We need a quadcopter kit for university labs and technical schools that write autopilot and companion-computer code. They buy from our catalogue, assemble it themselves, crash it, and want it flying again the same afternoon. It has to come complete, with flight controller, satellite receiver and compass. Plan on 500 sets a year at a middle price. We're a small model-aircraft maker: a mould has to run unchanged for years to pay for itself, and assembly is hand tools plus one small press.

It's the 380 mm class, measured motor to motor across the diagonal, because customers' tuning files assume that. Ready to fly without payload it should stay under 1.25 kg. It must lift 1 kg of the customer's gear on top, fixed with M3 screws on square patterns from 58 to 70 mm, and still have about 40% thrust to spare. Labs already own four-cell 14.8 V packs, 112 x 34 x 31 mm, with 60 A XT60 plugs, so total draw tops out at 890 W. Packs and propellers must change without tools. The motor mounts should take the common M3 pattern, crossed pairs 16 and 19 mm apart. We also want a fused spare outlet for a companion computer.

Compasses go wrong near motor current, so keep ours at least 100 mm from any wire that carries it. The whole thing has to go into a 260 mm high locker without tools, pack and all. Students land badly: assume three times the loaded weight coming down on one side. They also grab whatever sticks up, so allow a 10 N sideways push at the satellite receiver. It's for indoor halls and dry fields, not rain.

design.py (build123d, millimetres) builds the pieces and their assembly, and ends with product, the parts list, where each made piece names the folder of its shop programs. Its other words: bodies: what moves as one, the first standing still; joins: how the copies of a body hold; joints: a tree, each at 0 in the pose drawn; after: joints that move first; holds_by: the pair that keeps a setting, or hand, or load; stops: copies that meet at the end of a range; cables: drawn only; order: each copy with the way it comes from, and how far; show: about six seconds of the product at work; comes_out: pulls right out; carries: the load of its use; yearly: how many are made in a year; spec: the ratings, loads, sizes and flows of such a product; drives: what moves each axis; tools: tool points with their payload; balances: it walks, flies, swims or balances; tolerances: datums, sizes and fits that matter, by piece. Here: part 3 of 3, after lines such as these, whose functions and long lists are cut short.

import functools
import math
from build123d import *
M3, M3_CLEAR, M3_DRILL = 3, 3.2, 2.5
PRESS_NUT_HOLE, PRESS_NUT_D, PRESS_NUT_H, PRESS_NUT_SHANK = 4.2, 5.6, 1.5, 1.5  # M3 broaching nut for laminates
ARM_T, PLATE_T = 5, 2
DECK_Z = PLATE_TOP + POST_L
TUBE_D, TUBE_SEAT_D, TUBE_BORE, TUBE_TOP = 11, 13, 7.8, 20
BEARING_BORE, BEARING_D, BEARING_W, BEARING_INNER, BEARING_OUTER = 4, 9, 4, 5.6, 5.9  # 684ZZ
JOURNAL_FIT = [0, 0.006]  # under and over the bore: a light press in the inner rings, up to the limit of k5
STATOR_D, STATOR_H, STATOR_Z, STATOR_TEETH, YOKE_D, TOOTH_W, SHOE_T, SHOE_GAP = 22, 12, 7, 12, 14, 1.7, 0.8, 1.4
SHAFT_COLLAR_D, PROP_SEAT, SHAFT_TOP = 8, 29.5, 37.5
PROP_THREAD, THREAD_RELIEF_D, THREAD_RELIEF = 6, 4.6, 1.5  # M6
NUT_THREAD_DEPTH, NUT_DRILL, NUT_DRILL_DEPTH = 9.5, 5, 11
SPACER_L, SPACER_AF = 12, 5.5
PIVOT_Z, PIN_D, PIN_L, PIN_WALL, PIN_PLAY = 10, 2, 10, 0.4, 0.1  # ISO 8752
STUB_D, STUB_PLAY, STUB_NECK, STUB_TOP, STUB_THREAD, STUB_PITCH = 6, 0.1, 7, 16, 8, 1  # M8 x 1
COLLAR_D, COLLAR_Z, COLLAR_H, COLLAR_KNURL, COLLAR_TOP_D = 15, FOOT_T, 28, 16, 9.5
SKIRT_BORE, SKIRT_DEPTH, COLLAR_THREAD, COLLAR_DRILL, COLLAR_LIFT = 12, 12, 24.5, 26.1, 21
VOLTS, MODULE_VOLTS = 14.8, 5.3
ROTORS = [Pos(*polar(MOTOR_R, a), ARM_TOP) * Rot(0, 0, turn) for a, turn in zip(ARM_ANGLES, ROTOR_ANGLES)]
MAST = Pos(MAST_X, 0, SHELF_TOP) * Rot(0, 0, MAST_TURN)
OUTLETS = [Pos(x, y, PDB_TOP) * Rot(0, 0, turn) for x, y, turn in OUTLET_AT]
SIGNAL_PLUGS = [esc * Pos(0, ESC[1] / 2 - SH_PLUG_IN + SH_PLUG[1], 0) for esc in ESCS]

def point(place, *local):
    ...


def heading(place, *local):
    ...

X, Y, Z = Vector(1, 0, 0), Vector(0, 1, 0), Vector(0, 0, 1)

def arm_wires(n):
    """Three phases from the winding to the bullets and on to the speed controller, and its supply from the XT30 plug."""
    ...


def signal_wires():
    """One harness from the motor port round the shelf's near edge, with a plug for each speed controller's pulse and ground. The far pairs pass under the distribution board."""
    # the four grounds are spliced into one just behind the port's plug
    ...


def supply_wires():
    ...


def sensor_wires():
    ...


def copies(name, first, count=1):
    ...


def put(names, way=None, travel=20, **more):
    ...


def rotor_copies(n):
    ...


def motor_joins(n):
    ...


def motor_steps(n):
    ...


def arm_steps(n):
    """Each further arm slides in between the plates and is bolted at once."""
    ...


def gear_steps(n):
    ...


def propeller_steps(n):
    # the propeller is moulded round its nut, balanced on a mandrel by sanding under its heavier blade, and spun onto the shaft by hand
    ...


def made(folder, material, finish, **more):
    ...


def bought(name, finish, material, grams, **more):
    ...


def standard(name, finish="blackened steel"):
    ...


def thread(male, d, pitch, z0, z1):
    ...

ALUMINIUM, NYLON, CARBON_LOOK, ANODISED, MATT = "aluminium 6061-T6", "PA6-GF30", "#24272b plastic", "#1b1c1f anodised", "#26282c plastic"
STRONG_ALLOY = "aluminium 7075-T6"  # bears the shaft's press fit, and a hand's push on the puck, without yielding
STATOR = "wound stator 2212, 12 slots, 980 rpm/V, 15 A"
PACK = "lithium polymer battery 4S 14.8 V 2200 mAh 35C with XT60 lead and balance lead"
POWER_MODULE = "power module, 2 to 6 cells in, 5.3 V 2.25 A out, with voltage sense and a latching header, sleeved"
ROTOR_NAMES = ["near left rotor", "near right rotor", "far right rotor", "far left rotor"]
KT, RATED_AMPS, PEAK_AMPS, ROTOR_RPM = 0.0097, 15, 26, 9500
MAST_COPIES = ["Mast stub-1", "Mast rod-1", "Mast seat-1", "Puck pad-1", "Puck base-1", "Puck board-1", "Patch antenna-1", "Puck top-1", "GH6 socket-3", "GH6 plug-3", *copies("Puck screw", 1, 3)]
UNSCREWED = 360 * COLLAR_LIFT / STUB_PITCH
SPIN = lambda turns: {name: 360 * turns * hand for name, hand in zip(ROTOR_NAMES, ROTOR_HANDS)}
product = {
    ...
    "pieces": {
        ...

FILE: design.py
        "Shaft right": made("shaft_right", "stainless steel 420", "stainless steel", threads=thread(True, PROP_THREAD, 1, PROP_SEAT + THREAD_RELIEF, SHAFT_TOP)),
        "Shaft left": made("shaft_left", "stainless steel 420", "stainless steel", threads=thread(True, PROP_THREAD, 1, PROP_SEAT + THREAD_RELIEF, SHAFT_TOP)),
        "Hub nut right": made("hub_nut_right", ALUMINIUM, "aluminium", threads=thread(False, PROP_THREAD, 1, 0, NUT_THREAD_DEPTH)),
        "Hub nut left": made("hub_nut_left", ALUMINIUM, ANODISED, threads=thread(False, PROP_THREAD, 1, 0, NUT_THREAD_DEPTH)),
        "Propeller CCW": made("propeller_ccw", NYLON, "#33373d plastic"),
        "Propeller CW": made("propeller_cw", NYLON, "#33373d plastic"),
        "Mast foot": made("mast_foot", ALUMINIUM, ANODISED),
        "Mast stub": made("mast_stub", ALUMINIUM, ANODISED, threads=thread(True, STUB_THREAD, STUB_PITCH, STUB_NECK, STUB_TOP)),
        "Mast collar": made("mast_collar", ALUMINIUM, ANODISED, threads=thread(False, STUB_THREAD, STUB_PITCH, SKIRT_DEPTH, COLLAR_THREAD)),
        "Mast rod": made("mast_rod", STRONG_ALLOY, ANODISED),
        "Mast seat": made("mast_seat", ALUMINIUM, ANODISED),
        "Puck pad": made("puck_pad", "foam", "black rubber"),
        "Puck base": made("puck_base", "ASA", MATT),
        "Puck top": made("puck_top", "ASA", MATT),
        "Puck board": made("puck_board", "FR4", "green plastic"),
        "Case base": made("case_base", "ABS", MATT),
        "Case lid": made("case_lid", "ABS", MATT),
        **{name: made("foam_pad", "foam", "black rubber") for name in ("Foam pad", "Module pad")},
        "Controller board": made("controller_board", "FR4", "black plastic"),
        "Distribution board": made("distribution_board", "FR4", "black plastic"),
        "Stator core": bought(STATOR, "#3d5a48 paint", "electrical steel M270-35A", 15),
        "Winding": bought(STATOR, "copper", "copper", 8.9),
        **{f"Magnet {pole}": bought(f"arc magnet NdFeB N35SH 12 x 4 x 1.4, magnetised radially, {pole} on its hollow face", "nickel", "steel", 0.5) for pole in ("north", "south")},
        "Bearing outer ring": {"bought": "BEARING 684"},
        "Bearing inner ring": {"bought": "BEARING 684"},
        "Shim": bought("brass shim ring 4 x 5.5 x 0.5", "brass", "brass C260", 0.06),
        "Clip": standard("DIN6799 3.2"),
        "Speed controller": bought("brushless speed controller 35 A, 2 to 5 cells, no regulator, sleeved", "black plastic", "FR4", 9),
        "Signal plug": bought("JST SH plug, 2 pins, 1 A", "black plastic", "PA6", 0.05),
        "Bullet joint": bought("3.5 mm bullet connector pair, 40 A, in heat-shrink sleeves", "black rubber", "brass C360", 1.5),
        "Lead sleeve": bought("heat-shrink sleeve 8 mm", "black rubber", "PVC", 0.1),
        "Arm tie": bought("cable tie 2.5 x 100", "black plastic", "PA6", 0.2),
        **{name: bought("cable tie 2.5 x 80", "black plastic", "PA6", 0.2) for name in ("Deck tie", "Lead tie", "Module tie")},
        "Grommet": bought("rubber grommet for a 13 mm hole in 2 mm sheet, bore 10", "black rubber", "rubber", 0.5),
        "XT30 socket": bought("XT30PW-F board socket 30 A", "#f2cf1d plastic", "PA6", 1.5),
        "XT30 plug": bought("XT30U-M plug 30 A", "#f2cf1d plastic", "PA6", 1),
        "Spare fuse": bought("surface-mount fuse 10 A, 6.1 x 2.7 x 2.7", "white plastic", "ceramic", 0.15),
        "PH socket": bought("JST PH socket, 2 pins, 2 A", "white plastic", "PA6", 0.2),
        "PH plug": bought("JST PH plug, 2 pins, 2 A", "white plastic", "PA6", 0.1),
        "Main plug": bought("XT60H-M plug 60 A with sheath", "#f2dc2a plastic", "PA6", 3.5),
        "Main sheath": bought("XT60H-M plug 60 A with sheath", "#4a4c50 plastic", "PA6", 0.6),
        "Pack socket": bought("XT60H-F socket 60 A with sheath", "#f2dc2a plastic", "PA6", 3.5),
        "Pack sheath": bought("XT60H-F socket 60 A with sheath", "#4a4c50 plastic", "PA6", 0.6),
        **{f"GH{pins} {part}": bought(f"JST GH {part}, {pins} pins, 1 A", "#ece8dc plastic", "PA6", 0.04 * pins) for pins in (2, 3, 5, 6) for part in ("socket", "plug")},
        "Servo plug": bought("servo plug, 3 pins at 2.54 mm, 3 A", "black plastic", "PA6", 0.4),
        "Receiver": bought("radio receiver 2.4 GHz, 6 channels, serial output, 5 V 30 mA", "#2c2f33 plastic", "ABS", 10),
        "Power module": bought(POWER_MODULE, "#a9adb0 plastic", "FR4", 9),
        "Module socket": bought(POWER_MODULE, "black plastic", "PA6", 0.6),
        "Module plug": bought("Molex SL keyed plug with latch, 3 pins at 2.54 mm, 3 A", "black plastic", "PA6", 0.4),
        "Buzzer": bought("piezo buzzer 30 mm, pulsed, 5 V 10 mA", "black plastic", "ABS", 4),
        "Patch antenna": bought("ceramic patch antenna 25 x 25 x 4, L1", "#c9b79a plastic", "ceramic", 9.5),
        "Battery": bought(PACK, "#1257c4 plastic", "PVC", 223.6),
        "Battery end": bought(PACK, "white plastic", "PVC", 0.3),
        "Balance plug": bought("JST XH plug, 5 pins, 3 A", "white plastic", "PA6", 0.5),
        "Strap": bought("hook-and-loop battery strap 20 x 200", "black fabric", "fabric", 3),
        "Shelf spacer": bought("nylon hexagon spacer M3 x 12, tapped through", "black plastic", "PA6", 0.3, threads=thread(False, M3, 0.5, SPACER_L, 0)),
        "Board spacer": bought("nylon spacer 3.2 x 6 x 3", "black plastic", "PA6", 0.07),
        "Foot insert": {"bought": "INSERT M2x3"},
        **{name: bought("knurled broaching press nut M3 for laminates, hole 4.2", "zinc steel", "steel", 0.3, threads=thread(False, M3, 0.5, PRESS_NUT_H, -PRESS_NUT_SHANK))
           for name in ("Arm nut", "Bracket nut", "Pillar nut")},
        "Mast pin": bought("slotted spring pin ISO 8752, 2 x 10", "stainless steel", "stainless spring steel 301", 0.15),
        # Screws and studs that go into tapped metal or a press nut take medium threadlocker; every loose nut has a nylon insert.
        "Arm bolt": standard("ISO4762 M3x12"),
        "Pinch screw": standard("ISO4762 M3x14"),
        "Post screw": standard("ISO4762 M3x16"),
        **{name: standard("ISO7380 M3x8") for name in ("Motor screw", "Deck screw", "Bracket screw", "Tray screw", "Shelf screw", "Spacer screw")},
        "Board screw": standard("ISO7380 M3x12"),
        **{name: standard("ISO10511 M3", "zinc steel") for name in ("Pinch nut", "Board nut")},
        "Tee screw": standard("ISO4762 M2.5x10", "stainless steel"),
        "Tee nut": standard("ISO10511 M2.5", "stainless steel"),
        "Foot screw": standard("ISO7045 M2x6", "stainless steel"),
        **{name: standard("TAPPING 2.2x9.5") for name in ("Case screw", "Puck screw")},
    },
    "bodies": {"frame": ["Lower plate-1"], **{name: rotor_copies(n) for n, name in enumerate(ROTOR_NAMES)}, "mast": MAST_COPIES, "collar": ["Mast collar-1"]},

    "joins": [
        *[join for n in range(4) for join in motor_joins(n)],
        *[[nut, "Lower plate-1", "press"] for nut in (*copies("Arm nut", 1, 8), *copies("Bracket nut", 1, 8), *copies("Pillar nut", 1, 4))],
        *[[insert, "Shelf-1", "press"] for insert in copies("Foot insert", 1, 2)],  # knurled, and melted in hot
        *[[f"{a}-{k}", f"{b}-{k}", "clamp"] for k in (1, 2) for a, b in (("Leg", "Leg bracket"), ("Leg", "Tee"), ("Skid", "Tee"))],
        *[[f"{name}-{k + 1}", f"Skid-{k // 2 + 1}", "press"] for name in ("Sleeve", "Skid cap") for k in range(4)],
        *[[part, "Distribution board-1", "solder"] for part in (*copies("XT30 socket", 1, 5), "Spare fuse-1", "PH socket-1", "GH2 socket-2")],
        *[[socket, "Controller board-1", "solder"] for socket in ("GH6 socket-1", "GH6 socket-2", "GH5 socket-1", "GH3 socket-1", "GH2 socket-1")],
        *[[f"{kind} plug-{k}", f"{kind} socket-{k}", "press"] for kind, k in (("PH", 1), ("GH6", 1), ("GH6", 2), ("GH6", 3), ("GH5", 1), ("GH3", 1), ("GH2", 1), ("GH2", 2))],  # a latch or detent holds each
        *[[pad, other, "glue"] for pad in copies("Foam pad", 1, 4) for other in ("Shelf-1", "Case base-1")],  # self-adhesive both sides, as is the puck's pad
        *[[pad, other, "glue"] for pad in copies("Module pad", 1, 2) for other in ("Lower plate-1", "Power module-1")],
        ["Receiver-1", "Shelf-1", "glue"], ["Buzzer-1", "Arm-4", "glue"],  # double-sided tape
        ["Servo plug-1", "Receiver-1", "press"],  # its sprung contacts hold it
        ["Module socket-1", "Power module-1", "solder"], ["Module plug-1", "Module socket-1", "snap"],
        ["Mast pin-1", "Mast foot-1", "press"], ["Mast rod-1", "Mast stub-1", "glue"], ["Mast rod-1", "Mast seat-1", "glue"], ["Puck pad-1", "Mast seat-1", "glue"], ["Puck pad-1", "Puck base-1", "glue"],
        ["GH6 socket-3", "Puck board-1", "solder"], ["Patch antenna-1", "Puck board-1", "solder"],
        ["Battery end-1", "Battery-1", "glue"],  # the pack's shrink wrap holds it
        ["Deck tie-1", "Deck-1", "tie"], ["Lead tie-1", "Shelf-1", "tie"], ["Module tie-1", "Lower plate-1", "tie"],
        ["Strap-1", "Tray-1", "tie"], ["Strap-1", "Battery-1", "tie"],  # drawn tight, and closed by hook and loop
    ],
    "joints": [
        *[{"name": name, "type": "hinge", "on": "frame", "moves": name, "at": point(rotor, 0, 0, STATOR_Z), "axis": Z} for name, rotor in zip(ROTOR_NAMES, ROTORS)],
        {"name": "mast fold", "type": "hinge", "on": "frame", "moves": "mast", "at": point(MAST, 0, 0, PIVOT_Z), "axis": heading(MAST, -1, 0, 0), "range": [0, 90],
         "after": {"collar": UNSCREWED}, "holds_by": ["Mast collar-1", "Mast foot-1"]},
        {"name": "collar", "type": "screw", "on": "mast", "moves": "collar", "at": point(MAST, 0, 0, COLLAR_Z), "axis": Z, "pitch": STUB_PITCH, "range": [0, UNSCREWED], "comes_out": True},
    ],
    "stops": [{"joint": "mast fold", "at": at, "between": ["Mast stub-1", "Mast foot-1"]} for at in (0, 90)],
    "drives": [{"joint": name, "by": [f"Stator core-{n + 1}", f"Flux ring-{n + 1}"], "rated": round(KT * RATED_AMPS, 3), "peak": round(KT * PEAK_AMPS, 3), "speed": 6 * ROTOR_RPM, "brake": False}
               for n, name in enumerate(ROTOR_NAMES)],
    "tools": [{"on": "Deck-1", "at": [0, 0, DECK_Z + PLATE_T], "payload_kg": 1}],
    "balances": True,  # it flies
    # Rails
    #   14.8 V: battery (77 A), XT60 socket, XT60 plug (60 A), 12 AWG leads, a 0.25 milliohm shunt, the distribution board's planes with 500 uF and a surge clamp.
    #     It carries 8 A in hover, 21 A with the payload, and 47 A for a thrust of 1.7 times the laden weight. The controller reads the shunt (25 mV an amp, to
    #     132 A), counts the charge used, and holds the measured sum to 60 A: with the others at laden hover, two motors may take 24 A at once, or one its 26 A.
    #     The plug is the only isolator and cuts every drive; it is drawn pulled, as the aircraft stands on the ground, and its leads reach the pack's socket
    #     under the plate. The pack has no protection chip: the controller lands at 3.5 V a cell or 80% of the charge, and then sounds the buzzer.
    #   14.8 V, 15 A each (26 A in bursts): four 30 A fuses, XT30 outlets, 18 AWG leads, the 35 A speed controllers. Each output has its own ceiling, scaled by the
    #     pack's voltage, which falls back to the speed at which the winding takes 15 A. The fifth outlet, behind a 10 A fuse, is for a companion computer.
    #   5.3 V, 2.25 A: a 2 A fuse, PH outlet, power module, its latched plug, the controller's power port; the yellow lead reports the pack's voltage.
    #   3.3 V, 0.6 A: one regulator on the controller board and one on the puck board.
    # Loads and inputs
    #   Each motor: its own speed controller, three bullet joints, blue, black and orange phases. No encoder: back-EMF commutates.
    #     No brake, and electric braking is off, since it would unscrew the propeller.
    #   Each speed controller: pulse and ground from the motor port, through a plug of its own. The transmitter's kill switch and the failsafes stop these pulses.
    #   Shunt: its amplifier on the distribution board, and two leads from the current port there to the power port.
    #   Receiver: 5.3 V, ground and serial line to the radio port. Puck: 5.3 V, ground, serial and I2C in one six-core cable to the puck port.
    #   Buzzer: a transistor on the controller board, by the rear port. Gyroscope, accelerometer and barometer are on that board.
    "cables": [*[lead for n in range(4) for lead in arm_wires(n)], *supply_wires(), *signal_wires(), *sensor_wires()],
    "order": [
        put("Lower plate-1"), put(copies("Arm nut", 1, 8), -Z), put([*copies("Bracket nut", 1, 8), *copies("Pillar nut", 1, 4)], Z), put("Grommet-1", Z),
        {"group": "distribution", "steps": [put("Distribution board-1"), put([*copies("XT30 socket", 1, 5), "Spare fuse-1", "PH socket-1", "GH2 socket-2"], Z)]},
        {"group": "upper plate", "steps": [put("Upper plate-1"), put("Grommet-2", Z), put(copies("Board spacer", 1, 3), Z), put("@distribution", Z), put(copies("Board screw", 1, 3), Z), put(copies("Board nut", 1, 3), -Z),
                                           put(copies("Shelf spacer", 1, 4), Z), put(copies("Spacer screw", 1, 4), -Z)]},
        *[step for n in range(4) for step in arm_steps(n)], put(copies("Deck post", 1, 8), Z), put(copies("Post screw", 1, 8), -Z),
        put(copies("Tray pillar", 1, 4), -Z), put(copies("Leg bracket", 1, 2), -Z), put(copies("Bracket screw", 1, 8), -Z),
        *[step for n in range(4) for step in motor_steps(n)],
        *[step for n in range(2) for step in gear_steps(n)],
        put(copies("Speed controller", 1, 4), Z), *[put(f"XT30 plug-{n + 1}", heading(OUTLETS[n], 0, -1, 0), 10) for n in range(4)], put(["PH plug-1", "GH2 plug-2"], -Y, 8),
        *[put(f"Signal plug-{n + 1}", heading(plug, 0, 1, 0), 6) for n, plug in enumerate(SIGNAL_PLUGS)],
        *[put(copies("Bullet joint", 1, 12)[k::3], Z) for k in range(3)], put(copies("Arm tie", 1, 8), in_place="tied"), put(["Main plug-1", "Main sheath-1"], -Z),
        put(copies("Module pad", 1, 2), -Z), put(["Power module-1", "Module socket-1"], -Z), put("Module plug-1", -X, 12), put("Module tie-1", in_place="tied"), put("Buzzer-1", -Z),
        {"group": "mast", "steps": [put("Mast foot-1"), put("Mast stub-1", Z), put("Mast pin-1", heading(MAST, 1, 0, 0)), put("Mast rod-1", Z)]},
        {"group": "shelf", "steps": [put("Shelf-1"), put(copies("Foot insert", 1, 2), Z), put("@mast", Z), put(copies("Foot screw", 1, 2), Z)]},
        put("@shelf", Z, 60), put(copies("Shelf screw", 1, 4), Z), put("Lead tie-1", in_place="tied"), put("Mast collar-1", Z, 120), put("Mast seat-1", Z), put("Puck pad-1", Z),
        {"group": "puck board", "steps": [put("Puck board-1"), put(["Patch antenna-1", "GH6 socket-3"], Z), put("GH6 plug-3", Y, 8)]},
        {"group": "puck", "steps": [put("Puck base-1"), put("@puck board", Z), put("Puck top-1", Z), put(copies("Puck screw", 1, 3), -Z)]},
        put("@puck", Z),
        {"group": "controller board", "steps": [put("Controller board-1"), put(["GH6 socket-1", "GH2 socket-1"], Z), put(["GH6 socket-2", "GH5 socket-1", "GH3 socket-1"], -Z)]},
        {"group": "controller", "steps": [put("Case base-1"), put("@controller board", Z), put("Case lid-1", Z), put(copies("Case screw", 1, 4), -Z), put(copies("Foam pad", 1, 4), -Z)]},
        put("@controller", Z, 50), put("Receiver-1", Z, 40), put("Servo plug-1", -Y, 12), put(["GH6 plug-1", "GH6 plug-2", "GH5 plug-1", "GH3 plug-1"], -Y, 8), put("GH2 plug-1", Y, 8),
        put("Deck-1", Z), put(copies("Deck screw", 1, 4), Z), put("Deck tie-1", in_place="tied"),
        put("Tray-1", -Z), put(copies("Tray screw", 1, 4), -Z), put(["Battery-1", "Battery end-1"], Y, 120), put("Strap-1", in_place="wound"), put(["Pack socket-1", "Pack sheath-1"], Y, 40), put("Balance plug-1", Y, 40),
        *[step for n in range(4) for step in propeller_steps(n)],
    ],
    "show": [{"move": SPIN(1), "seconds": 1.5}, {"move": SPIN(9), "seconds": 4, "steady": True}, {"move": SPIN(10), "seconds": 1}],
    "tolerances": {name: {"general": "ISO 2768-mK", "features": [{"at": [BEARING_BORE / 2, 0, TUBE_TOP / 2], "size": JOURNAL_FIT, "ra": 0.4}]} for name in ("Shaft right", "Shaft left")},
    "carries": [{"on": ["Deck-1"], "newtons": 10}],
    "spec": {"grams": 1100, "volts": VOLTS, "watts": 890},  # the mass ready to fly is summed from frame, pack, motors and electrics: an estimate
}
